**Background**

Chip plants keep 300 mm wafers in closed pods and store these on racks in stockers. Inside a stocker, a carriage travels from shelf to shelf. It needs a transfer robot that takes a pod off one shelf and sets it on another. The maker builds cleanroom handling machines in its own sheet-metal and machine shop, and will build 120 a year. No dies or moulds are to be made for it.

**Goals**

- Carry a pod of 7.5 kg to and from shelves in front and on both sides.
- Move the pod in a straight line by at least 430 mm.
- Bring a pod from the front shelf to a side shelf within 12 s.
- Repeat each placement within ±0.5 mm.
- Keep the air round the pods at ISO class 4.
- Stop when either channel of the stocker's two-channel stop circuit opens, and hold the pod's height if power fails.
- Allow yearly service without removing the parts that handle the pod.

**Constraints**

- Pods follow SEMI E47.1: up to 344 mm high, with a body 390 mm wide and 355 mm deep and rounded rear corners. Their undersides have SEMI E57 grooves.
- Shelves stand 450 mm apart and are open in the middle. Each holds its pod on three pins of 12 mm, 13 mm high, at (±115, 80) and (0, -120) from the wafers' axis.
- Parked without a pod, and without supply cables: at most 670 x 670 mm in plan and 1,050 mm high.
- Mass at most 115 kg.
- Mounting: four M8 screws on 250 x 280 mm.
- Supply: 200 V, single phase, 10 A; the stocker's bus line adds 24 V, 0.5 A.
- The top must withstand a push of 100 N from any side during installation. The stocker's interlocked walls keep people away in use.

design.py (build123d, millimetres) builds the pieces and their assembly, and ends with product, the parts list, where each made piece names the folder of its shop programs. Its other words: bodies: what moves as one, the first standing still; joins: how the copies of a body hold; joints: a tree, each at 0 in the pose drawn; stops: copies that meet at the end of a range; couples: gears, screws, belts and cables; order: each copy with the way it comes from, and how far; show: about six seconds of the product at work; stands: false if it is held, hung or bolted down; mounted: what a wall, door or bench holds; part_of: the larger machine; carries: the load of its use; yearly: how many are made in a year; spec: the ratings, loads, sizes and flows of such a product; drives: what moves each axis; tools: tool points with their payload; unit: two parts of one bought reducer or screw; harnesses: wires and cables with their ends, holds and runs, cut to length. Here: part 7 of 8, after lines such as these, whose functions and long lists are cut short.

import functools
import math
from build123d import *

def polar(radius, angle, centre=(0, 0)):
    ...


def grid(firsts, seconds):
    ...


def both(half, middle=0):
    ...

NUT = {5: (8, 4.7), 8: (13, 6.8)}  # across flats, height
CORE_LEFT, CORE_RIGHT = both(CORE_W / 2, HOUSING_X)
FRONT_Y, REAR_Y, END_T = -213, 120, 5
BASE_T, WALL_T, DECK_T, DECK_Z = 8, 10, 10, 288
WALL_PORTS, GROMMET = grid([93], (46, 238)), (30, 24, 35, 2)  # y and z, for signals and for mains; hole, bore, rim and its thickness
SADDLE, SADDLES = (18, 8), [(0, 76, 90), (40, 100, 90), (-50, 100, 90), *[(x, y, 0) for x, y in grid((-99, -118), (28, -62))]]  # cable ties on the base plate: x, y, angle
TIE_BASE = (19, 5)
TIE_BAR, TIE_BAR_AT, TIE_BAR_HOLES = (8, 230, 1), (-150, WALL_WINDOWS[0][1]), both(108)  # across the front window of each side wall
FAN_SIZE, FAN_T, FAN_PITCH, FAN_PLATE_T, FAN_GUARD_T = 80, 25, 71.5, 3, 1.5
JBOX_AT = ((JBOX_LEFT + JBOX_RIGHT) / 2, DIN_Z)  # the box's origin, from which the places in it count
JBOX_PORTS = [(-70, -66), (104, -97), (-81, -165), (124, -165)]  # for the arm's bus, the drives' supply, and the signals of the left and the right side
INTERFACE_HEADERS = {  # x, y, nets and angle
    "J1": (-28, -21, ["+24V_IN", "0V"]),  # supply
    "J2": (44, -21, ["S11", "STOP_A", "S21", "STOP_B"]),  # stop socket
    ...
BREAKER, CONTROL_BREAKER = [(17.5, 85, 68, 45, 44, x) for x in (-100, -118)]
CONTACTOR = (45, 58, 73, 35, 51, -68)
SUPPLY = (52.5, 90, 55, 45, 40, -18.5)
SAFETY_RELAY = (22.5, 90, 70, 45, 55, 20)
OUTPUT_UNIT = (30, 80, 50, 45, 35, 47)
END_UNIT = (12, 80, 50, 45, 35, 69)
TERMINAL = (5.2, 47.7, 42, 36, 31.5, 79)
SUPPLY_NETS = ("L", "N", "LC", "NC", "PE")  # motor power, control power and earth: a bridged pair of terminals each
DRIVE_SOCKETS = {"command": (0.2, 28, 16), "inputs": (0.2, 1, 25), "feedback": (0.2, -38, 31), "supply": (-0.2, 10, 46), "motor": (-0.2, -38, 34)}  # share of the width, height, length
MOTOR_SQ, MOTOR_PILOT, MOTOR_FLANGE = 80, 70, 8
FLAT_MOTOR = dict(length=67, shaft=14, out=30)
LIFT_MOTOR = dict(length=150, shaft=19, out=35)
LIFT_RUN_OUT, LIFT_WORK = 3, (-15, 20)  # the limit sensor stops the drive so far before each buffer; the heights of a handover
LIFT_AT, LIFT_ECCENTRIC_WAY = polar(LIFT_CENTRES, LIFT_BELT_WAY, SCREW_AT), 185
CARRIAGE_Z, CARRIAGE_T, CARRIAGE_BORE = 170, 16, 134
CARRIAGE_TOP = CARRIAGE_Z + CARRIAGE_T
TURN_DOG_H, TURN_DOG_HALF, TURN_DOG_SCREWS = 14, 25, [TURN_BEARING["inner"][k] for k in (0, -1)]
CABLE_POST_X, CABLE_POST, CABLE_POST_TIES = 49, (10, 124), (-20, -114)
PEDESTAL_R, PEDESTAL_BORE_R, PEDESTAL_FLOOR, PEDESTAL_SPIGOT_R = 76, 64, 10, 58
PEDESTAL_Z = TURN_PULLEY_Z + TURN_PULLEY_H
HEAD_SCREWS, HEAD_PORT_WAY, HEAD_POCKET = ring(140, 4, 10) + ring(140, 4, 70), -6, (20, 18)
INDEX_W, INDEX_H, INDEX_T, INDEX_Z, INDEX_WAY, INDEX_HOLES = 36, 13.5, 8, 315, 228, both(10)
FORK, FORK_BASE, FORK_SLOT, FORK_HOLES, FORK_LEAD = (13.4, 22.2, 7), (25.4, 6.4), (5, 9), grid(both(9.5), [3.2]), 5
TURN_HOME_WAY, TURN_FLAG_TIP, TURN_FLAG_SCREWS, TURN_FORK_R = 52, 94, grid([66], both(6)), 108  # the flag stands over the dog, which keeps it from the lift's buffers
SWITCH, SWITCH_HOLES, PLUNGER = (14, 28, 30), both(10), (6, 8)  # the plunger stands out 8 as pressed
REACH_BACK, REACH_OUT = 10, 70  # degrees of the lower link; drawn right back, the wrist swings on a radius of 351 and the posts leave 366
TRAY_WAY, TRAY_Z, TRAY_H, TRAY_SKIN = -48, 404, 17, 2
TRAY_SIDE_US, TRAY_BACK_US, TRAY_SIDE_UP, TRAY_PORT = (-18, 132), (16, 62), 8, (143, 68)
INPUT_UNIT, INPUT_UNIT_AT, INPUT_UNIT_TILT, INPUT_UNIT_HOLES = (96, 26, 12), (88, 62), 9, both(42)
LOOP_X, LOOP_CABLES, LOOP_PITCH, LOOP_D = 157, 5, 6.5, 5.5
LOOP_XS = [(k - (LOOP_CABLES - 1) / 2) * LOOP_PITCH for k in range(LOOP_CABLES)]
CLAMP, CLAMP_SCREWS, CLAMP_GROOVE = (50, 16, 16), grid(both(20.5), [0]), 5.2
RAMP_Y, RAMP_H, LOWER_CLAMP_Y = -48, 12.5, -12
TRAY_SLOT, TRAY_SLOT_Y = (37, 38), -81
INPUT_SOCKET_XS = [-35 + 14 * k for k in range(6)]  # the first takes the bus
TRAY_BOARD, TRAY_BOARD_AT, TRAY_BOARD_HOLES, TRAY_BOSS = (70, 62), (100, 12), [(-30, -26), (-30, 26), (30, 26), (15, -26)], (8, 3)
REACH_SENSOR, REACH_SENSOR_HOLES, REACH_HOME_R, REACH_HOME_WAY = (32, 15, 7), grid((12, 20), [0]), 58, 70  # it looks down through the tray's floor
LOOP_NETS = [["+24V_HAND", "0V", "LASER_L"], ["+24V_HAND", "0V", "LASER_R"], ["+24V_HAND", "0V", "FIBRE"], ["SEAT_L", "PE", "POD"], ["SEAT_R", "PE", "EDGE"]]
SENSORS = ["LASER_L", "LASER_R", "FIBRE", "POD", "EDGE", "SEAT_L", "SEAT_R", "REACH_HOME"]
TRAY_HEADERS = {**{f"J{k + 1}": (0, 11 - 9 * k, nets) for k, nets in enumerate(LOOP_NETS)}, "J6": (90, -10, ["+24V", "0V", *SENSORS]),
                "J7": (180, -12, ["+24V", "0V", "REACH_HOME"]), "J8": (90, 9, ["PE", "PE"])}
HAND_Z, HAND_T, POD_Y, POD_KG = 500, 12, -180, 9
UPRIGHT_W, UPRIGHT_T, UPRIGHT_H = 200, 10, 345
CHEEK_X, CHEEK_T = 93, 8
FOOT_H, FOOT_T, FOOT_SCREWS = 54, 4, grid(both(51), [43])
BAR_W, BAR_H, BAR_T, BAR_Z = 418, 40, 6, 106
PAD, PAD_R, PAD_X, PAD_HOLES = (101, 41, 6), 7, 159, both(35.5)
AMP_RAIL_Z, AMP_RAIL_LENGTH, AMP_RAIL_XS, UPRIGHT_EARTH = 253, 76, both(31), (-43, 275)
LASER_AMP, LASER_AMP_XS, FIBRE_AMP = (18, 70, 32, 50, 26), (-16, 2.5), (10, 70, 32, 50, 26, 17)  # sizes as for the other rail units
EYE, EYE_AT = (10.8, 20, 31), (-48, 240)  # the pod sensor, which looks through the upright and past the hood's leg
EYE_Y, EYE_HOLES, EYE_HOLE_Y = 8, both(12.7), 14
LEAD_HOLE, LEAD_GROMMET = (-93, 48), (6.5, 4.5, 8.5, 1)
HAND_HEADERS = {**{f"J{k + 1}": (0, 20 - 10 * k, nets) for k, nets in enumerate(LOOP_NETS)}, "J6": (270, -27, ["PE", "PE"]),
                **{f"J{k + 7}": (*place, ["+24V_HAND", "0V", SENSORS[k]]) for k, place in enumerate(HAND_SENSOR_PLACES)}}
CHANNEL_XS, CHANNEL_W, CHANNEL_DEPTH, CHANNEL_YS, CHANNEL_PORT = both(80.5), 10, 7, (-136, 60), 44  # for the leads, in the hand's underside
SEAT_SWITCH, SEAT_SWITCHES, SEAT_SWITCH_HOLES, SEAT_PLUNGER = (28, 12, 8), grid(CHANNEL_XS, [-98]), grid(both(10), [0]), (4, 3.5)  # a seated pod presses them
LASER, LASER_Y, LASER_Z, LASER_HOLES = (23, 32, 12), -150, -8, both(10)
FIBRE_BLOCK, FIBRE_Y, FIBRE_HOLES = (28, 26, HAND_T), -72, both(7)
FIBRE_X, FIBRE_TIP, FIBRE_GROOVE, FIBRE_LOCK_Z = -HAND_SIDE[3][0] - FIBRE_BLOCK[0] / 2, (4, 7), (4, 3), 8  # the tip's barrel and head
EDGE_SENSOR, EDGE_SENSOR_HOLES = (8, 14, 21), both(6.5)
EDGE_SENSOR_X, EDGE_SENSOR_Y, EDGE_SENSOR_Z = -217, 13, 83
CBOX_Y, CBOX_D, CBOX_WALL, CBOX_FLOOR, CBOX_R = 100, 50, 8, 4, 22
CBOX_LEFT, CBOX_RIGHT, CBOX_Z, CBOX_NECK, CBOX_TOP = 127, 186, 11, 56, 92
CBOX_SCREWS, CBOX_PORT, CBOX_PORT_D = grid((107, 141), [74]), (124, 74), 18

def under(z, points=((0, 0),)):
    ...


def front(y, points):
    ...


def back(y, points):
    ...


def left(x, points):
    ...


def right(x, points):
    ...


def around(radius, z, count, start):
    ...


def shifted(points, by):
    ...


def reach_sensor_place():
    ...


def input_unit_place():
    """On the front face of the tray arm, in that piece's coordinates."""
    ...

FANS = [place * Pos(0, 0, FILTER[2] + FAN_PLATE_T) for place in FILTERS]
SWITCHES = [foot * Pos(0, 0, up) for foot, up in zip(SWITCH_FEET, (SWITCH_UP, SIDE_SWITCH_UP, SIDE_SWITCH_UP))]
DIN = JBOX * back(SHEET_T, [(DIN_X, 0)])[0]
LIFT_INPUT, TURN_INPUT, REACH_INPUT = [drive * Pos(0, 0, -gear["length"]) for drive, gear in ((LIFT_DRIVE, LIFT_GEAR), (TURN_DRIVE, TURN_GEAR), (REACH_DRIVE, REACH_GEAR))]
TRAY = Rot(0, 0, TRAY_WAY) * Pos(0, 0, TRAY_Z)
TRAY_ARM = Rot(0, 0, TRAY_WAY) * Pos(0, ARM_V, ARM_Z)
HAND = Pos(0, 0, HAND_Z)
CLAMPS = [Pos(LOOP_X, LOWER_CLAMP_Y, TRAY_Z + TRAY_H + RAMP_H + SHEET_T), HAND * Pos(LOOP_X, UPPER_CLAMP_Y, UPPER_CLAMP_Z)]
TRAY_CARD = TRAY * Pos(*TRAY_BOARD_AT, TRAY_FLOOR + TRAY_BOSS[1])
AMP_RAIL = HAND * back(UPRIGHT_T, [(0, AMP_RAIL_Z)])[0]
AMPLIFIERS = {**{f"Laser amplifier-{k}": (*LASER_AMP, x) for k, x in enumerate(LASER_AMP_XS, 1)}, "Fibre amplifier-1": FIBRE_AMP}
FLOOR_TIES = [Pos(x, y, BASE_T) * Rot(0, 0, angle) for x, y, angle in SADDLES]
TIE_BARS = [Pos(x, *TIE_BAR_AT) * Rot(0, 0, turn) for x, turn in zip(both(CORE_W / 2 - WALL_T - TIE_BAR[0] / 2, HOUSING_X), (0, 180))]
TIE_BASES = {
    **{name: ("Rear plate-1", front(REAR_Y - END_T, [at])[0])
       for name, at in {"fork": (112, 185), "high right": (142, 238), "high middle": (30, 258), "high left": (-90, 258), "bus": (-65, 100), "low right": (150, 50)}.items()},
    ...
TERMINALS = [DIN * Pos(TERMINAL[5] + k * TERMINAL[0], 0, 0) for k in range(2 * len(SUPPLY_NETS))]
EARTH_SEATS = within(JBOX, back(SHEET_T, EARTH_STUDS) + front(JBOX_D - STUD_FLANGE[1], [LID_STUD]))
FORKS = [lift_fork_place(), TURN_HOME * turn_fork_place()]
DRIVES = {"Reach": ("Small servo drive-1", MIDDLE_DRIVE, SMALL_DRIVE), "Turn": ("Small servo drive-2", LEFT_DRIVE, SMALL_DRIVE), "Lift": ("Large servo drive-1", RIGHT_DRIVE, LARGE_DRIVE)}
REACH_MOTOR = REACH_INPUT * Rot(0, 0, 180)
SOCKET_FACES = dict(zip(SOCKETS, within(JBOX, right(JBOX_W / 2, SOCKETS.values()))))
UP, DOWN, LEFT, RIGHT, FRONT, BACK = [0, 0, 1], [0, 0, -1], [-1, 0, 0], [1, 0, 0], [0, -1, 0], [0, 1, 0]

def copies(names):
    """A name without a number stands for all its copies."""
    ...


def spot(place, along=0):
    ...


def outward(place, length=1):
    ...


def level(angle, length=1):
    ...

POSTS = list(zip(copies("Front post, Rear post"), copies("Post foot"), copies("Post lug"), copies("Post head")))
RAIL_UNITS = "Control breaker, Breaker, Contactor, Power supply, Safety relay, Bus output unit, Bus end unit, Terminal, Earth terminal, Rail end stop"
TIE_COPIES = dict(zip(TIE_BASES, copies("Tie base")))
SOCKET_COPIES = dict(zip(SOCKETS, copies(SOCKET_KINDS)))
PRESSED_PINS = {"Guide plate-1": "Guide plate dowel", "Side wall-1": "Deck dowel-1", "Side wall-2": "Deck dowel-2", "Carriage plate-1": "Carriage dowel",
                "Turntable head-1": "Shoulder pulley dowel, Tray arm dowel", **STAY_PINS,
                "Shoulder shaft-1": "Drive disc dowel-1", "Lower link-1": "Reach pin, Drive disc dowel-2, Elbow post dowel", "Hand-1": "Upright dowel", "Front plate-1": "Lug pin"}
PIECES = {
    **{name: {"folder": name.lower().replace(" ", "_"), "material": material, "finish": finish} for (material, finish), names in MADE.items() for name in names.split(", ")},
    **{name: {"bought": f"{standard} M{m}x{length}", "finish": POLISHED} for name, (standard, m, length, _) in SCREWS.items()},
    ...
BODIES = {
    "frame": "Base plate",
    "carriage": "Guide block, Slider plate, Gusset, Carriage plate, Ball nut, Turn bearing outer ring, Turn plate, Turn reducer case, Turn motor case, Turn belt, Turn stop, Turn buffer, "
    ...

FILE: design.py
# Supplies, from the stocker through the sockets of the junction box:
#   200 V, one phase, 10 A: mains cable, breaker, contactor, terminals, then the three servo drives. Its earth goes to the earth terminals, housing, lid and drives.
#   200 V, one phase, 1 A: control cable, control breaker, terminals, then the drives' control inputs and the rail supply. It brings an earth of its own.
#   24 V, 2.5 A: rail supply, then the fuses of the interface board.
#   24 V, 0.5 A, with the sensors' bus: bus cable, bus end and output units, reach harness, bus input unit.
# Loads:
#   lift motor, 750 W: large servo drive, lift harness. Its brake, 24 V 0.3 A, is fed through the board's relay and switched by that drive.
#   turn and reach motors, 200 W each: the small servo drives, turn and reach harnesses. A green cable commands each drive.
#   fans, 24 V 0.25 A each: interface board, signal harness.
#   the lift's limit sensor and the turntable's home sensor: interface board, then an input of their drives.
#   the stocker's stop buttons and door switches, in line with the cover switches: safety relay. Its output A feeds the contactor's coil, the brake relay's coil
#   and one STO input of each drive; its output B the other STO inputs and, through that relay, the brake. If the mains fail, the drives' dynamic brakes short the motors.
#   the amplifiers of two lasers and the fibre, pod sensor, edge sensor, two seat switches: hand board, loop, tray board, bus input unit.
#   reach sensor: tray board, bus input unit.
# The hand's earth: hand board, loop, tray board, reach harness, earth stud.
BUS = (("+24V", 0.3), ("0V", 0.3), ("BUS+", 0.01), ("BUS-", 0.01))
MAINS_WIRES = dict(zip(SUPPLY_NETS, ("1.5 mm2 black", "1.5 mm2 blue", "0.75 mm2 red", "0.75 mm2 white", "1.5 mm2 green-yellow")))
CORE_WIRED, DRIVES_WIRED, BOX_WIRED = "Grease nipple-1", "Servo drive screw-6", "Terminal bridge-1"  # the core is wired before the deck goes on
LOOP_LENGTH, LOOP_BEND_Y = 465, 220  # with the hand drawn right back, the bow swings on a radius of 351
COIL_AT = (205, 294)


def plug(copy, kind, place, **more):
    """The plug comes out along the place's z; its pins lie along x."""
    return {"on": copy, "by": kind, "at": spot(place), "out": outward(place), "row": outward(place * Rot(0, 90, 0)), **more}


def floor_tie(number, along, across):
    return {"tie": f"Cable saddle-{number}", "at": spot(FLOOR_TIES[number - 1], SADDLE[1] + across / 2), "along": along}


def tie(name, along, across):
    """A bundle of that size, tied to one of the bases."""
    return {"tie": TIE_COPIES[name], "at": spot(TIE_BASES[name][1], TIE_BASE[1] + across / 2), "along": along}


def bar_tie(number, z, side, along, across):
    """A bundle that crosses a tie bar, in front of it (-1) or behind it (1)."""
    x, y, _ = TIE_BARS[number - 1].position
    return {"tie": f"Tie bar-{number}", "at": [x, y + side * (TIE_BAR[0] + across) / 2, z], "along": along}


def rail_entry(size, along=0, upper=False, rail=DIN):
    """The lower or upper wire entry of a unit on a rail."""
    at = [(size[5] + along, 7.5 + 0.55 * size[4])]
    return rail * (front(-size[1] / 2, at) if upper else back(size[1] / 2, at))[0]


def terminal_end(k, upper):
    return plug(copies("Terminal, Earth terminal")[k], "ferrule", rail_entry(TERMINAL, k * TERMINAL[0], upper))


def socket_end(name, pitch, marks=()):
    """Its contacts count from 1, unless their marks are given."""
    place = SOCKET_FACES[name] * under(-10)[0] * Rot(0, 0, 90)
    pins = {mark: spot(place * Pos((k - (len(marks) - 1) / 2) * pitch, 0)) for k, mark in enumerate(marks)}
    return plug(SOCKET_COPIES[name], "solder", place, **({"pins": pins} if marks else {"pitch": pitch}))


def earth_end(k, out):
    return {"on": copies("Earth stud, Lid stud")[k], "by": "ring M5", "at": spot(EARTH_SEATS[k], NUT[5][1]), "out": out, "row": outward(EARTH_SEATS[k])}


def drive_end(axis, socket, kind):
    (copy, face, (width, depth)), (x, y, _) = DRIVES[axis], DRIVE_SOCKETS[socket]
    return plug(copy, kind, face * Pos(x * width, y, depth) * Rot(0, 0, 90), keyed="label")


def header(board_name, ref, **more):
    return {"board": f"{board_name} board-1", "ref": ref, "keyed": "label", **more}


def fork_lead(k):
    return plug(f"Home sensor-{k + 1}", "lead", FORKS[k] * front(0, [(FORK_LEAD, FORK[2] / 2)])[0])


def colour(net):
    return "brown" if net.startswith("+24V") else {"0V": "blue", "PE": "green-yellow"}.get(net, "black")


def pin_to_pin(start, end, nets, amps, size="AWG24"):
    return [[net, f"{start}.{n}", f"{end}.{n}", f"{size} {colour(net)}", amps] for n, net in enumerate(nets, 1)]


def sensor_cable(start, end, nets, d=2.8, kind="sensor"):
    return {"kind": f"{len(nets)}x0.14 {kind} cable", "d": d, "from": start, "to": end, "cores": [[net, str(n), str(n), colour(net), 0.05] for n, net in enumerate(nets, 1)]}


def header_nets(ref):
    return INTERFACE_HEADERS[ref][2]


def jumper(name, start, way, end, wires, cover="ties"):
    """Wires from one end to another inside the junction box; way is their length and the points that they are led through."""
    return {"name": name, "after": BOX_WIRED, "ends": {"a": start, "b": end}, "runs": [{"via": ["a", *way, "b"], **({"cover": cover} if len(wires) > 1 else {})}], "wires": wires}


def box_jumpers():
    relay = rail_entry(SAFETY_RELAY)
    relay_pins = {str(n): spot(relay * Pos(*at)) for n, at in enumerate(grid((-5.4, -2.7, 0, 2.7, 5.4), both(2)), 1)}
    bus = [[net, f"a.{n}", f"b.{n}", f"AWG24 {colour(net)}", amps] for n, (net, amps) in enumerate(BUS, 1)]
    from_board = [("24 V", "J1", [75, [-38, 160, 122]], plug("Power supply-1", "ferrule", rail_entry(SUPPLY), pitch=5), 1, "AWG22"),
                  ("Safety relay", "J3", [75, [-10, 162, 124]], plug("Safety relay-1", "ferrule", relay, pins=relay_pins), 0.6, "AWG22"),
                  ("Coil", "J4", [105, [-62, 164, 122]], plug("Contactor-1", "ferrule", rail_entry(CONTACTOR, 7), pitch=3), 0.15, "AWG22"),
                  ("Start", "J5", [80, [18, 158, 122]], plug("Bus output unit-1", "ferrule", rail_entry(OUTPUT_UNIT, 6), pitch=3), 0.02, "AWG24")]
    return [
        *[jumper(name, header("Interface", ref), way, end, pin_to_pin("a", "b", header_nets(ref), amps, size)) for name, ref, way, end, amps, size in from_board],
        jumper("Breaker", plug("Breaker-1", "ferrule", rail_entry(BREAKER), pitch=7), [64, [-118, 156, 151]], plug("Contactor-1", "ferrule", rail_entry(CONTACTOR, -7), pitch=7),
               [[f"{net}_FUSED", f"a.{n}", f"b.{n}", MAINS_WIRES[net], 7] for n, net in enumerate(SUPPLY_NETS[:2], 1)]),
        jumper("Lid earth", earth_end(0, DOWN), [180, [-140, 160, 48]], earth_end(3, DOWN), [["PE", "a.1", "b.1", MAINS_WIRES["PE"]]]),
        jumper("Bus inlet", socket_end("Bus", 2.5), [140, [112, 170, 172], [70, 174, 148], [43, 153, 152]], plug("Bus end unit-1", "JST PH 4", rail_entry(END_UNIT)), bus, "twisted"),
        jumper("Bus link", plug("Bus end unit-1", "JST PH 4", rail_entry(END_UNIT, upper=True), keyed="length"), [45, [29, 152, 272]],
               plug("Bus output unit-1", "JST PH 4", rail_entry(OUTPUT_UNIT, upper=True), keyed="length"), bus, "twisted"),
    ]


def inlet_harness():
    """From the mains and control sockets, S- and K-coded to IEC 61076-2-111, up beside the rail and along over its units."""
    rows = [("L_IN", "L", "mains.1", "breaker.1", 7), ("N_IN", "N", "mains.3", "breaker.2", 7), ("L", "L", "contactor.1", "t0.1", 7), ("N", "N", "contactor.2", "t2.1", 7),
            ("LC_IN", "LC", "control.1", "control in.1", 1), ("NC_IN", "NC", "control.4", "control in.2", 1), ("LC", "LC", "control out.1", "t5.1", 1), ("NC", "NC", "control out.2", "t7.1", 1),
            ("LC", "LC", "t4.1", "supply.1", 0.5), ("NC", "NC", "t6.1", "supply.2", 0.5),
            ("PE", "PE", "mains.PE", "t8.1", 0), ("PE", "PE", "control.PE", "t9.1", 0), ("PE", "PE", "t9.1", "stud.1", 0)]
    units = {"breaker": ("Breaker-1", BREAKER), "contactor": ("Contactor-1", CONTACTOR), "supply": ("Power supply-1", SUPPLY),
             **dict.fromkeys(("control in", "control out"), ("Control breaker-1", CONTROL_BREAKER))}
    return {
        "name": "Inlet", "after": BOX_WIRED,
        "ends": {"mains": socket_end("Mains", 4, ("1", "3", "PE")), "control": socket_end("Control", 4, ("1", "4", "PE")),
                 "stud": earth_end(1, UP), **{f"t{k}": terminal_end(k, True) for k in (0, 2, 4, 5, 6, 7, 8, 9)},
                 **{name: plug(copy, "ferrule", rail_entry(size, upper=name != "control out"), pitch=7) for name, (copy, size) in units.items()}},
        "holds": {"riser": tie("riser", UP, 9), "middle": tie("top middle", LEFT, 11), "left": tie("top left", LEFT, 9), "corner": tie("top corner", LEFT, 4.5), "end": tie("rail end", UP, 4.5)},
        "runs": [["mains", 85, [117, 137, 196], "riser"], ["control", 80, [120, 158, 220], [114, 140, 218], "riser"], ["stud", 95, "riser"],
                 *[["riser", 150 - 10 * k, [109, 135, 300 - 3.5 * k], f"t{k}"] for k in (8, 9)], *[[f"t{k}", 80 + 5.5 * k, [46 + 4 * k, 138 + k, 280 + k], "middle"] for k in (0, 2, 4, 5, 6, 7)],
                 {"via": ["riser", 135, [98, 131, 286], "middle", 90, "left"], "cover": "ties"}, ["middle", 80, [-38, 146, 286], "supply"],
                 ["left", 70, [-96, 148, 280], "contactor"], ["left", 82, [-119, 148, 286], "breaker"], ["left", 99, [-136, 146, 287], "control in"],
                 ["left", 58, "corner", 112, [-158, 142, 276], [-163, 162, 248], "end", 92, [-162, 160, 150], "control out"]],
        "wires": [[net, start, end, MAINS_WIRES[kind], amps] for net, kind, start, end, amps in rows],
    }


def drive_supply_harness():
    """From the terminals through the rear plate, and over the drives to their fronts. The small drives are chained by twin ferrules."""
    (port_x, port_z), (wall_y, wall_z) = shifted(JBOX_PORTS, JBOX_AT)[1], WALL_PORTS[1]
    loads = {"Lift": (4.5, 4.5, 0.15, 0.15, 0), "Reach": (2.5, 2.5, 0.3, 0.3, 0), "Turn": (1.25, 1.25, 0.15, 0.15, 0)}
    return {
        "name": "Drive supply", "after": BOX_WIRED,
        "ends": {**{f"t{k}": terminal_end(k, False) for k in range(len(TERMINALS))}, **{axis: drive_end(axis, "supply", "pluggable 5.08 5") | {"fitted_in_place": True} for axis in DRIVES}},
        "holds": {"under": {"at": [76, 152, 152], "along": DOWN}, "fork": tie("fork", UP, 11), "middle": tie("high middle", LEFT, 9), "left": tie("high left", LEFT, 9),
                  "right": tie("high right", RIGHT, 9), **{name: tie(name, FRONT, 9) for name in TIE_BASES if name.endswith("roof")}},
        "runs": [*[[f"t{k}", 36 + 2 * abs(k - 5), "under"] for k in range(len(TERMINALS))],
                 {"via": ["under", 150, [port_x, REAR_Y, port_z], [100, 90, 145], "fork"], "cover": "braid"},
                 {"via": ["fork", 72, "right", 125, [CORE_RIGHT, wall_y, wall_z], "right rear roof", 126, "right front roof", 146, [230, -122, 200], "Lift"], "cover": "braid"},
                 {"via": ["fork", 140, [95, 106, 245], "middle", 121, "left", 145, [CORE_LEFT, wall_y, wall_z], "left rear roof", 81, "left front roof", 146, [-193, -77, 200], "Reach"], "cover": "braid"},
                 {"via": ["Reach", 105, [-219, -66, 140], "Turn"], "cover": "ties"}],
        "wires": [[net, start, f"{axis}.{n + 1}", MAINS_WIRES[net], loads[axis][n]] for n, net in enumerate(SUPPLY_NETS)
                  for axis, start in (("Lift", f"t{2 * n}.1"), ("Reach", f"t{2 * n + 1}.1"), ("Turn", f"Reach.{n + 1}"))],
    }


def switch_lead(k):
    return plug(f"Cover switch-{k + 1}", "lead", SWITCHES[k] * back(SWITCH[1] / 2, [(0, 0)])[0])


def signal_harness(side, number, fan, switch, drives, wall_way):
    """What both sides' signal harnesses have. They keep low, away from the mains: through the lower ports, under the drives and up to their fronts."""
    port, lead = shifted(JBOX_PORTS, JBOX_AT)[1 + number], FANS[number - 1] * back(FAN_SIZE / 2, [(both(-28)[number - 1], 6)])[0]
    ends = {**{ref: header("Interface", ref, fitted_in_place=True) for ref in (fan, switch)}, "fan": plug(f"Fan frame-{number}", "lead", lead), "switch": switch_lead(number)}
    wires, cables = pin_to_pin(fan, "fan", header_nets(fan), 0.25), [sensor_cable("switch", switch, header_nets(switch), 3.4)]
    for axis, ref in drives.items():
        ends |= {ref: header("Interface", ref, fitted_in_place=True), f"{axis} inputs": drive_end(axis, "inputs", f"pluggable 3.81 {len(header_nets(ref))}"),
                 f"{axis} socket": socket_end(f"{axis} command", 2.5), f"{axis} command": drive_end(axis, "command", "RJ45")}
        wires += pin_to_pin(ref, f"{axis} inputs", header_nets(ref), 0.3 if "BRAKE" in header_nets(ref) else 0.01)
        cables.append({"kind": "green Cat5e patch cable", "d": 3.8, "from": f"{axis} socket", "to": f"{axis} command", "amps": 0.1})
    holds = {"sockets": tie(f"{side} sockets", DOWN, 7), "port": {"at": [port[0], REAR_Y + 18, port[1]], "along": FRONT},
             **{name: tie(f"{side} {name}", way, 8) for name, way in (("floor", FRONT), ("sill", [0, -1, 0.3]), ("wall", wall_way))}}
    runs = [["floor", 92, "switch"], ["sill", 72, "fan"], {"via": ["floor", 90, "sill", 80, "wall"], "cover": "ties"}]
    return {"name": f"{side.capitalize()} signals", "after": BOX_WIRED, "ends": ends, "holds": holds, "runs": runs, "wires": wires, "cables": cables}


def left_signal_harness():
    harness, (wall_y, z) = signal_harness("left", 1, "J6", "J14", {"Reach": "J8", "Turn": "J9"}, UP), WALL_PORTS[0]
    harness["ends"] |= {"J7": header("Interface", "J7", fitted_in_place=True), "home": fork_lead(0)}
    harness["holds"] |= {name: tie(f"low {name}", LEFT, 7) for name in ("middle", "left")}
    harness["runs"] += [
        ["Turn socket", 125, [112, 172, 185], "sockets"], ["Reach socket", 115, [113, 188, 182], "sockets"], {"via": ["sockets", 150, [105, 184, 50], "middle", 96, "left", 75, "port"], "cover": "ties"},
        *[[f"J{n}", 20 * n - 55, [-78, 128 + 5 * n, 58], "port"] for n in (6, 7, 8, 9)], ["J14", 85, [-86, 166, 68], "port"],
        {"via": ["port", 146, [-104, 108, 50], [CORE_LEFT + WALL_T / 2, wall_y, z], "floor"], "cover": "ties"},
        ["wall", 70, [-166, -92, 130], "home"], ["wall", 93, [-172, -64, 142], "Reach inputs"], ["wall", 108, [-170, -78, 154], "Reach command"],
        ["wall", 133, [-215, -80, 134], "Turn inputs"], ["wall", 143, [-208, -92, 156], "Turn command"]]
    harness["cables"].append(sensor_cable("home", "J7", header_nets("J7")))
    return harness


def right_signal_harness():
    harness, (wall_y, z) = signal_harness("right", 2, "J13", "J15", {"Lift": "J12"}, [0, -1, 1]), WALL_PORTS[0]
    harness["ends"] |= {"stop": socket_end("Stop", 2.5), "cover": switch_lead(0), **{ref: header("Interface", ref, fitted_in_place=True) for ref in ("J2", "J11")}}
    harness["holds"] |= {"corner": tie("low right", RIGHT, 8), "window": tie("window", [0, -1, 0.5], 3.6) | {"after": "Cover switch screw-1"}}
    harness["runs"] += [
        ["stop", 135, [124, 152, 215], [124, 154, 160], "sockets"], ["Lift socket", 115, [112, 146, 185], "sockets"], ["sockets", 135, [110, 166, 90], [50, 162, 103], "J2"],
        ["sockets", 92, [115, 162, 62], "port"], *[[f"J{n}", 398 - 24 * n, [72, 225 - 5 * n, 58], "port"] for n in (11, 12, 13)], ["J15", 98, [80, 168, 70], "port"],
        {"via": ["port", 82, [112, 103, 50], "corner", 100, [CORE_RIGHT - WALL_T / 2, wall_y + 4, z], "floor"], "cover": "ties"},
        ["sill", 68, "window", 122, [CORE_RIGHT - WALL_T / 2, -135, 54], "cover"], ["wall", 126, [240, -112, 137], "Lift inputs"], ["wall", 148, [235, -130, 150], "Lift command"]]
    harness["wires"] += pin_to_pin("J2", "stop", header_nets("J2"), 0.05)
    harness["cables"].append(sensor_cable("cover", "J11", header_nets("J11"), 3.4))
    return harness


def loop_harness():
    """A row of cables that rolls out with the hand. Their jackets end in the tray and in the cable box; five cores of each are spare."""
    harness = {"name": "Loop", "after": "Hand screw-1", "ends": {}, "holds": {"cheek": tie("loop", FRONT, 5)}, "runs": [], "wires": [], "cables": []}
    for k, nets in enumerate(LOOP_NETS):
        tray, low_end, low, high, high_end, hand = [f"{name} {k + 1}" for name in ("tray", "low end", "low", "high", "high end", "hand")]
        (x, low_y, low_z), (_, high_y, high_z) = [spot(clamp * Pos(LOOP_XS[k], CLAMP[1] / 2 - 1, CLAMP[2] / 2)) for clamp in CLAMPS]
        radius, port = (high_z - low_z) / 2, polar(4.5, 72 * k, (CBOX_PORT[0], HAND_Z + CBOX_PORT[1]))
        harness["ends"] |= {tray: header("Tray", f"J{k + 1}", after="Tray board-1"), hand: header("Hand", f"J{k + 1}", fitted_in_place=True),
                            low_end: {"by": "strip", "body": "turntable", "at": [x, TRAY_SLOT_Y - 20, TRAY_Z + 11], "along": [0, 1, 0.6]},
                            high_end: {"by": "strip", "body": "pod hand", "at": [x, CBOX_PORT[0], high_z], "along": FRONT}}
        harness["holds"] |= {low: {"by": "Cable clamp-1", "at": [x, low_y, low_z], "along": BACK}, high: {"by": "Cable clamp-3", "at": [x, high_y, high_z], "along": FRONT}}
        harness["runs"] += [
            [tray, 50 + 15 * k, spot(TRAY_CARD * Pos(TRAY_BOARD[0] / 2 + 20, TRAY_HEADERS[f"J{k + 1}"][1], 4)), low_end],
            [low_end, 103, [x, RAMP_Y, TRAY_Z + TRAY_H + 16], low, LOOP_LENGTH, [x, LOOP_BEND_Y, low_z], [x, LOOP_BEND_Y + radius, low_z + radius], [x, LOOP_BEND_Y, high_z], high, high_y - CBOX_PORT[0], high_end],
            [high_end, 131 + 4 * k, [x - 6, CBOX_Y + 9, port[1] - 6], [CBOX_LEFT, *port], [CHEEK_X - 6, *port], "cheek", 82, [80, 40, HAND_Z + 66 + 8 * k], hand]]
        harness["wires"] += pin_to_pin(tray, low_end, nets, 0.1, "AWG26") + pin_to_pin(hand, high_end, nets, 0.1, "AWG26")
        harness["cables"].append(sensor_cable(low_end, high_end, nets, LOOP_D) | {"kind": "8x0.14 screened robot cable"})
    return harness


def sensor_lead(name, after, sensor_end, way, board_end, nets, **holds):
    return {"name": name, "after": after, "ends": {"sensor": sensor_end, "board": board_end}, "holds": holds, "runs": [["sensor", *way, "board"]], "cables": [sensor_cable("sensor", "board", nets, 2.4)]}


def in_channel(x, y, z):
    """A dab of sealant that holds a lead in the hand's channel."""
    return {"by": "glue", "on": "Hand-1", "at": [x, y, z], "along": BACK}


def seat_lead(k, side, ref, way):
    x, z = CHANNEL_XS[k], HAND_Z - HAND_T + CHANNEL_DEPTH - 1.6
    start = plug(f"Seat switch-{k + 1}", "lead", back(SEAT_SWITCHES[k][1] + SEAT_SWITCH[1] / 2, [(x, z)])[0])
    return sensor_lead(f"{side} seat", "Cheek foot screw-1", start, [92.3, "channel", *way], header("Hand", ref), HAND_HEADERS[ref][2], channel=in_channel(x, 0, z))


def sensor_leads():
    """The sensors whose leads go straight to a board."""
    reach = TRAY * reach_sensor_place() * right(REACH_SENSOR[0] - REACH_SENSOR[1] / 2, [(0, 4)])[0]
    eye = HAND * under(EYE_AT[1] - EYE[2] / 2, [(EYE_AT[0], EYE_Y + EYE_HOLE_Y)])[0]
    return [sensor_lead("Reach sensor", "Tray board screw-1", plug("Reach sensor-1", "lead", reach), [60, spot(TRAY * Pos(34, 14, 8))], header("Tray", "J7"), TRAY_HEADERS["J7"][2]),
            sensor_lead("Pod sensor", "Hand board screw-1", plug("Pod sensor-1", "lead", eye), [115], header("Hand", "J10"), HAND_HEADERS["J10"][2]),
            seat_lead(0, "Left", "J12", [133, [CHANNEL_XS[0] + 2, 36, HAND_Z + 20], [-72, 34, HAND_Z + 68]]),
            seat_lead(1, "Right", "J13", [118, [CHANNEL_XS[1] - 2, 38, HAND_Z + 6], [50, 36, HAND_Z + 18]])]


def amplifier_harness():
    """From the tops of the amplifiers round the end of their rail, and down to the hand board."""
    refs = ("J7", "J8", "J9")
    return {
        "name": "Amplifiers", "after": TIE_COPIES["amplifiers"],
        "ends": {**{ref: header("Hand", ref) for ref in refs}, **{copy: plug(copy, "lead", rail_entry(size, upper=True, rail=AMP_RAIL)) for copy, size in AMPLIFIERS.items()}},
        "holds": {"tie": tie("amplifiers", DOWN, 6)},
        "runs": [[copy, length, [size[5] / 2 + 26, 29, HAND_Z + 310], [55, 21, HAND_Z + 280], "tie", 138, ref] for ref, length, (copy, size) in zip(refs, (140, 125, 115), AMPLIFIERS.items())],
        "cables": [sensor_cable(copy, ref, HAND_HEADERS[ref][2]) for ref, copy in zip(refs, AMPLIFIERS)],
    }


def hand_earth():
    ring_end = {"on": "Hand earth screw-1", "by": "ring M4", "at": spot(HAND * back(UPRIGHT_T, [UPRIGHT_EARTH])[0]), "out": LEFT, "row": BACK}
    return {"name": "Hand earth", "after": "Hand earth screw-1", "ends": {"screw": ring_end, "board": header("Hand", "J6")}, "holds": {"tie": tie("earth", DOWN, 1.6)},
            "runs": [["screw", 135, [-72, 30, HAND_Z + 268], [-70, 40, HAND_Z + 235], "tie", 80, "board"]], "wires": [["PE", "screw.1", "board.1", "AWG24 green-yellow"]]}


def optics_harness(k, side):
    """A laser's lead runs under the seat switch, along the channel and up the cheek; on the left the fibre joins it."""
    x, low, (amplifier, size) = CHANNEL_XS[k], HAND_Z - HAND_T + 2.2, list(AMPLIFIERS.items())[k]
    harness = {
        "name": f"{side.capitalize()} optics", "after": "Cheek foot screw-1",
        "ends": {"laser": plug(f"Laser head-{k + 1}", "lead", back(LASER_Y + LASER[1] / 2, [(x + 2, low)])[0]), "amplifier": plug(amplifier, "JST PH 4", rail_entry(size, rail=AMP_RAIL), keyed="label")},
        "holds": {"channel": in_channel(x + 3.7, 4, low + 1), **{name: tie(f"{side} {name}", UP, 4) for name in ("foot", "cheek")}},
        "runs": [["laser", 138.6, "channel", 87, [x + 2, 34, low + 4], "foot", 102, "cheek", (120, 130)[k], "amplifier"]],
        "cables": [sensor_cable("laser", "amplifier", [f"{side} {net}" for net in ("BEAM+", "BEAM-", "ECHO+", "ECHO-")], 2.6)],
    }
    if side == "left":
        harness["ends"] |= {"tip": plug("Fibre tip-1", "lead", Pos(FIBRE_X, FIBRE_Y) * around(FIBRE_TIP[1] / 2, low - 0.4, 1, 5)[0]), "fibre": plug("Fibre amplifier-1", "spring", rail_entry(FIBRE_AMP, rail=AMP_RAIL))}
        harness["holds"]["groove"] = {"by": "glue", "on": "Hand-1", "at": [*polar(x - FIBRE_X, -50, (FIBRE_X, FIBRE_Y + x - FIBRE_X)), low - 0.4], "along": level(40)}
        harness["holds"]["beside"] = in_channel(x - 2, -10, low)
        harness["runs"] += [["tip", 24.1, "groove", 56.2, [x - 1, -30, low], "beside", 101, [x - 2, 30, low + 2], "foot"], ["cheek", 149, "fibre"]]
        harness["cables"].append({"kind": "black plastic fibre", "d": 2, "from": "tip", "to": "fibre"})
    return harness


def input_socket(number):
    return TRAY_ARM * input_unit_place() * front(-INPUT_UNIT[1] / 2 - 3, [(INPUT_SOCKET_XS[number], INPUT_UNIT[2] / 2)])[0]


def tray_harness():
    """From the tray board, round the end of the input unit and along under its sockets."""
    unit = TRAY_ARM * input_unit_place()
    return {
        "name": "Tray", "after": "Tray board screw-1",
        "ends": {"board": header("Tray", "J6"), **{f"in{n}": plug("Bus input unit-1", "JST PH 4", input_socket(n), keyed="length") for n in range(1, 6)}},
        "holds": {f"b{n}": {"at": spot(input_socket(n) * Pos(11, 0, 11)), "along": outward(unit * Rot(0, -90, 0))} for n in range(2, 6)},
        "runs": [{"via": ["board", 105, spot(TRAY * Pos(*TRAY_PORT)), spot(unit * Pos(60, -10, INPUT_UNIT[2] / 2)), "b5", 14, "b4", 14, "b3", 14, "b2", 31, "in1"], "cover": "white ties"},
                 *[[f"b{n}", 15, f"in{n}"] for n in range(2, 6)]],
        "wires": [["+24V", "board.1", "in1.1", "AWG24 black", 0.25], ["0V", "board.2", "in1.2", "AWG24 black", 0.25],
                  *[[signal, f"board.{n + 3}", f"in{1 + n % 5}.{3 + n // 5}", "AWG26 black", 0.01] for n, signal in enumerate(SENSORS)]],
    }


def edge_lead():
    """Along the back of the pad bar, over it, and down to its hole in the upright."""
    x, bar_top, (hole_x, hole_z) = -UPRIGHT_W / 2 - 3, HAND_Z + BAR_Z + BAR_H / 2, (LEAD_HOLE[0], HAND_Z + LEAD_HOLE[1])
    start = HAND * back(EDGE_SENSOR_Y + EDGE_SENSOR[1] / 2, [(EDGE_SENSOR_X - EDGE_SENSOR[0] / 2, EDGE_SENSOR_Z + 7)])[0]
    return {
        "name": "Edge sensor", "after": "Edge sensor screw-1",
        "ends": {"sensor": plug("Edge sensor-1", "lead", start), "board": header("Hand", "J11", fitted_in_place=True)},
        "holds": {"bar": {"by": "tape", "on": "Pad bar-1", "at": [-PAD_X, 1.5, bar_top - 14], "along": RIGHT},
                  "face": {"by": "tape", "on": "Pad bar-1", "at": [x, -BAR_T - 1.5, bar_top - BAR_H + 8], "along": DOWN}},
        "runs": [["sensor", 95, [EDGE_SENSOR_X + 12, 38, bar_top - 28], "bar", 90, [x - 18, 3, bar_top + 1], [x - 5, -BAR_T, bar_top + 3], "face", 122,
                  [x + 4, -BAR_T - 7, hole_z + 12], [hole_x, -FOOT_T - 2, hole_z], [hole_x, UPRIGHT_T + 2, hole_z], [hole_x + 14, 26, hole_z + 2], "board"]],
        "cables": [sensor_cable("sensor", "board", HAND_HEADERS["J11"][2])],
    }

def servo_ends(axis, motor, size, side, pins=4):
    """The motor's two leads, which leave straight out or to one side, and their plugs on the drive."""
    ups = [up - size["length"] for up in (33, 9)]
    leads = left(-11, grid([MOTOR_SQ / 2 + 5], ups)) if side else back(MOTOR_SQ / 2 + 10, grid([0], ups))
    return {"motor": plug(f"{axis} motor case-1", "lead", motor * leads[0]), "encoder": plug(f"{axis} motor case-1", "lead", motor * leads[1]),
            "power": drive_end(axis, "motor", f"pluggable 5.08 {pins}") | {"after": DRIVES_WIRED}, "feedback": drive_end(axis, "feedback", "D-sub 9") | {"after": DRIVES_WIRED}}


def servo_cables(axis, section, d, amps, brake=()):
    power = [(f"{axis} {phase}", tint, amps) for phase, tint in zip("UVW", ("red", "white", "blue"))] + [("PE", "green-yellow", 0), *brake]
    signals = [(f"{axis} {net}", tint, 0.1) for net, tint in (("5V", "red"), ("GND", "black"), ("DATA+", "blue"), ("DATA-", "white"), ("BATTERY", "orange"))]
    return [{"kind": f"{jacket} {len(cores)}x{mm2} screened robot cable", "d": across, "from": start, "to": end, "cores": [[net, str(n), str(n), tint, a] for n, (net, tint, a) in enumerate(cores, 1)]}
            for jacket, mm2, across, start, end, cores in (("black", section, d, "motor", "power", power), ("green", 0.14, 4.6, "encoder", "feedback", signals))]


def lift_harness():
    y = LIFT_AT[1]
    return {
        "name": "Lift", "after": CORE_WIRED,
        "ends": servo_ends("Lift", LIFT_INPUT, LIFT_MOTOR, False, pins=6),
        "holds": {"bar": bar_tie(2, 212, -1, [1, 0, -0.7], 13), "part": {"at": [215, y - 4, 170], "along": [0.5, 0, -1]}},
        "runs": [["motor", 110, "bar"], ["encoder", 120, "bar"], {"via": ["bar", 60, "part"], "cover": "spiral"}, ["part", 130, "power"], ["part", 120, "feedback"]],
        "cables": servo_cables("Lift", 0.75, 8, 4.4, [("BRAKE+", "brown", 0.3), ("BRAKE-", "grey", 0.3)]),
    }


def turn_harness():
    """Its free bow behind the turn motor follows the lift."""
    return {
        "name": "Turn", "after": CORE_WIRED,
        "ends": {**servo_ends("Turn", TURN_INPUT, FLAT_MOTOR, False), "home": fork_lead(1), "J10": header("Interface", "J10", after="Interface board screw-1")},
        "holds": {**{name: {**tie(name, way, 3), "after": TIE_COPIES[name]} for name, way in (("over", level(TURN_HOME_WAY - 90)), ("under", level(TURN_HOME_WAY + 180)))},
                  "box": {**tie("low sensor", RIGHT, 3), "after": "Interface board screw-1"}, "join": {"at": [158, 35, 48], "along": [-0.2, 1, -0.1]},
                  "rear": floor_tie(2, LEFT, 10), "corner": floor_tie(3, LEFT, 10), "side": floor_tie(6, FRONT, 10), "front": floor_tie(7, FRONT, 10),
                  "bar": bar_tie(1, 96, -1, [-1, 0, 0.4], 12), "part": {"at": [-195, -156, 108], "along": [-1, 0.4, 0]}},
        "runs": [["motor", 70, "join"], ["encoder", 67, "join"],
                 {"via": ["join", 175, [115, 92, 32], "rear", 90.5, "corner", 115, "side", 90.5, "front", 149, [-104, -126, 50], "bar", 59, "part"], "cover": "braid"},
                 ["part", 143, "power"], ["part", 113, "feedback"], ["home", 90, [88, 92, 208], [95, 58, 196], "over", 100, [165, 27, 180], "under", 148, [138, -10, 110], "join"],
                 ["corner", 130, [-85, 102, 38], [-94, REAR_Y, 45], "box", 72, "J10"]],
        "cables": [*servo_cables("Turn", 0.5, 6, 2), sensor_cable("home", "J10", header_nets("J10"), kind="robot")],
    }


def reach_harness():
    """A coil of a turn and a quarter under the reach motor winds with the turntable and stretches with the lift. The sensors' bus and the hand's earth run with it."""
    post_x, (top_z, coil_z) = CABLE_POST_X + CABLE_POST[0] / 2, [CARRIAGE_TOP - TURN_DOG_H + z for z in CABLE_POST_TIES]
    port_z, rear_port = INDEX_Z + INDEX_H / 2, shifted(JBOX_PORTS, JBOX_AT)[0]
    turns = [[*polar(58, angle), coil_z - angle / 13] for angle in range(45, 406, 45)]
    fork, *inward = [[*polar(radius, HEAD_PORT_WAY), port_z + up] for radius, up in ((90, 4), (PEDESTAL_R, 0), (56, -1), (50, -14))]
    down = [[35, 0, PEDESTAL_Z + 8], [34, -4, CARRIAGE_TOP], [40, -9, CARRIAGE_Z - 6]]
    return {
        "name": "Reach", "after": CORE_WIRED,
        "ends": {**servo_ends("Reach", REACH_MOTOR, FLAT_MOTOR, True),
                 "inputs": plug("Bus input unit-1", "JST PH 4", input_socket(0), fitted_in_place=True, keyed="colour", after="Tray arm screw-1"),
                 "outputs": plug("Bus output unit-1", "JST PH 4", rail_entry(OUTPUT_UNIT, -4), keyed="label", after=BOX_WIRED),
                 "tray": header("Tray", "J8", fitted_in_place=True, after="Tray board screw-1"), "stud": earth_end(2, LEFT) | {"after": BOX_WIRED}},
        "holds": {"fork": {"at": fork, "along": [*polar(-1, HEAD_PORT_WAY), -0.7]}, "arm": {**tie("tray arm", level(TRAY_WAY + 180), 1.6), "after": "Tray arm screw-1"}, "drum": tie("drum", DOWN, 4.4),
                  "post top": {"tie": "Cable post-1", "at": [CABLE_POST_X, -CABLE_POST[0] / 2 - 2.2, top_z], "along": [1, 0, -1]}, "post": {"tie": "Cable post-1", "at": [post_x + 6, 3, coil_z], "along": [-0.2, 1, -0.1]},
                  "floor": floor_tie(1, LEFT, 11), "side": floor_tie(4, FRONT, 10), "front": floor_tie(5, FRONT, 10), "bar": bar_tie(1, 105, 1, [-1, 0, 0.4], 12),
                  "wall": tie("bus", UP, 4.4), "box": {**tie("box bus", RIGHT, 4.4), "after": BOX_WIRED}},
        "runs": [["motor", 95, [52, -40, 80], "post"], ["encoder", 85, [48, -36, 66], "post"], {"via": ["inputs", 37, "fork"], "cover": "twisted"},
                 ["tray", 130, spot(TRAY * Pos(*TRAY_PORT)), spot(TRAY_ARM * Pos(TRAY_PORT[0], 4, 66)), "arm", 92, spot(TRAY_ARM * Pos(84, 4, 30)), "fork"],
                 {"via": ["fork", 86, *inward, "drum", 146, *down, "post top", 122, [post_x + 6, -22, coil_z + 16], "post"], "cover": "twisted"},
                 {"via": ["post", 466, *turns, "floor", 135, [-70, 72, 22], "side", 90.5, "front", 143, [-100, -116, 56], "bar"], "cover": "braid"}, ["bar", 140, "power"], ["bar", 110, "feedback"],
                 {"via": ["floor", 128, [-50, 88, 50], "wall", 115, [rear_port[0], REAR_Y, rear_port[1]], "box", 85, "outputs"], "cover": "twisted"}, ["box", 41, "stud"]],
        "wires": [*[[net, f"inputs.{n}", f"outputs.{n}", "AWG24 flex black", amps] for n, (net, amps) in enumerate(BUS, 1)], ["PE", "tray.1", "stud.1", "AWG24 flex green-yellow"]],
        "cables": servo_cables("Reach", 0.5, 6, 2),
    }


def coil(radius, first_y, last_y):
    """Most of a turn beside the junction box, ending behind it."""
    turn = [polar(radius, angle, COIL_AT) for angle in (-45, 0, 45, 90, 135)] + [polar(radius + 10, 170, COIL_AT)]
    return [[x, first_y + (last_y - first_y) * n / 5, z] for n, (x, z) in enumerate(turn)]


def umbilical(name, kind, cable, d, amps, length, points):
    """A cable to the stocker, run through the points given."""
    out = [b - a for a, b in zip(points[-1], points[-2])]
    box = plug(SOCKET_COPIES[name], kind, SOCKET_FACES[name] * Pos(0, 0, 13), keyed="label" if name.endswith("command") else "coding")
    return {"name": name, "ends": {"box": box, "stocker": {"by": "open", "at": points[-1], "out": out}},
            "runs": [["box", length, *points[:-1], "stocker"]], "cables": [{"kind": cable, "d": d, "from": "box", "to": "stocker", "amps": amps}]}


HARNESSES = [
    inlet_harness(), drive_supply_harness(), left_signal_harness(), right_signal_harness(), *box_jumpers(), lift_harness(), turn_harness(), reach_harness(),
    loop_harness(), tray_harness(), edge_lead(), *sensor_leads(), amplifier_harness(), hand_earth(), optics_harness(0, "left"), optics_harness(1, "right"),
    umbilical("Stop", "M12 8", "black 8x0.25 cable", 7, 0.5, 250, coil(46, 150, 214)),
    umbilical("Lift command", "M12 4", "green Cat5e cable", 6.5, 0.1, 300, coil(54, 142, 216)),
    umbilical("Mains", "M12 power", "black 3x1.5 cable", 9, 10, 322, [[252, 142, 210], [270, 152, 270], [266, 200, 318], [263, 232, 375], [263, 232, 446]]),
    umbilical("Control", "M12 power", "black 3x0.75 cable", 7, 1, 228, coil(40, 168, 228)),
    umbilical("Turn command", "M12 4", "green Cat5e cable", 6.5, 0.1, 310, coil(58, 166, 228)),
    umbilical("Bus", "M12 4", "black 4x0.25 screened cable", 5.5, 0.5, 340, [[255, 190, 195], [288, 250, 265], [298, 272, 325], [283, 272, 378], [252, 272, 439]]),
    umbilical("Reach command", "M12 4", "green Cat5e cable", 6.5, 0.1, 180, [[245, 200, 225], [270, 205, 285], [296, 205, 341]]),
]

# It takes a pod from the shelf in front and sets it down on the shelf to the right: each move and its seconds.
# Only its weight keeps the pod on the pins, so the loaded strokes are slower.
TRANSFER = [({"lift": LIFT_WORK[0]}, 0.4), ({"reach": REACH_OUT}, 1), ({"lift": LIFT_WORK[1]}, 0.7), ({"reach": -REACH_BACK}, 1.6), ({"turn": 90}, 1.2),
            ({"reach": REACH_OUT}, 1.6), ({"lift": LIFT_WORK[0]}, 0.7), ({"reach": 0}, 1), ({"turn": 0, "lift": 0}, 1)]

product = {
    "name": "Cleanroom transfer robot for 300 mm wafer pods",
    "yearly": 120,
    "part_of": "wafer pod stocker",
    "pieces": PIECES,
    "bodies": {body: copies(names) for body, names in BODIES.items()},
    "joins": [
        *[[wall, plate, "weld"] for wall in copies("Side wall") for plate in copies("Base plate, Front plate, Rear plate")],
        *[[plate, other, "weld"] for plate in copies("Front plate, Rear plate") for other in copies("Base plate, Left side box, Right side box")],
        *[[box, wall, "weld"] for box, wall in zip(copies("Left side box, Right side box"), copies("Side wall"))],
        *[[stud, "Rear plate-1", "weld"] for stud in copies("Earth stud")],
        ["Lid stud-1", "Junction lid-1", "weld"],
        *[[*pair, "weld"] for tube, foot, lug, head in POSTS for pair in ((foot, tube), (lug, foot), (head, tube))],
        *[[f"{axis} reducer hub-1", f"{axis} motor shaft-1", "clamp"] for axis in ("Lift", "Turn", "Reach")],
        *[["Coupling-1", shaft, "clamp"] for shaft in copies("Reach reducer shaft, Shoulder shaft")],
        *[[unit, "DIN rail-1", "snap"] for unit in copies(RAIL_UNITS)],
        *[[unit, "Amplifier rail-1", "snap"] for unit in copies("Laser amplifier, Fibre amplifier")],
        *[[TIE_COPIES[name], copy, "glue"] for name, (copy, _) in TIE_BASES.items()],
        *[[rubber, f"Side wall-{1 + k // 2}", "snap"] for k, rubber in enumerate(copies("Wall grommet"))],
        *[[rubber, "Rear plate-1", "snap"] for rubber in copies("Box grommet")],
        *[[cell, drive, "snap"] for cell, (drive, *_) in zip(copies("Encoder battery"), DRIVES.values())],
        *[[f"Terminal bridge-{1 + k // 2}", terminal, "press"] for k, terminal in enumerate(copies("Terminal, Earth terminal"))],  # its prongs spring into the terminals
        *[[strip, "Hand-1", "glue"] for strip in copies("Channel cover")],
        *[[pane, "Upright cover-1", "glue"] for pane in copies("Sight window")],
        ["Tray grommet-1", "Tray-1", "snap"],
        *[[pad, "Turntable rim-1", "glue"] for pad in copies("Reach buffer")],
        ["Lead grommet-1", "Upright-1", "snap"],
        ["Elbow plug-1", "Elbow post-1", "press"],  # it holds by ribs
        ["Belt flange-1", "Elbow pulley-1", "press"],
        *[[pipe, "Tray cover-1", "press"] for pipe in copies("Light pipe")],  # they hold by crush ribs
        *[[pin, keeper, "press"] for keeper, pins in PRESSED_PINS.items() for pin in copies(pins)],
        ["Top bearing inner ring-1", "Ball screw-1", "press"],
        ["Rating plate-1", "Service cover-1", "glue"],
        ["Arm rating plate-1", "Upper link-1", "glue"],
        ["Warning plate-1", "Deck-1", "glue"],
    ],
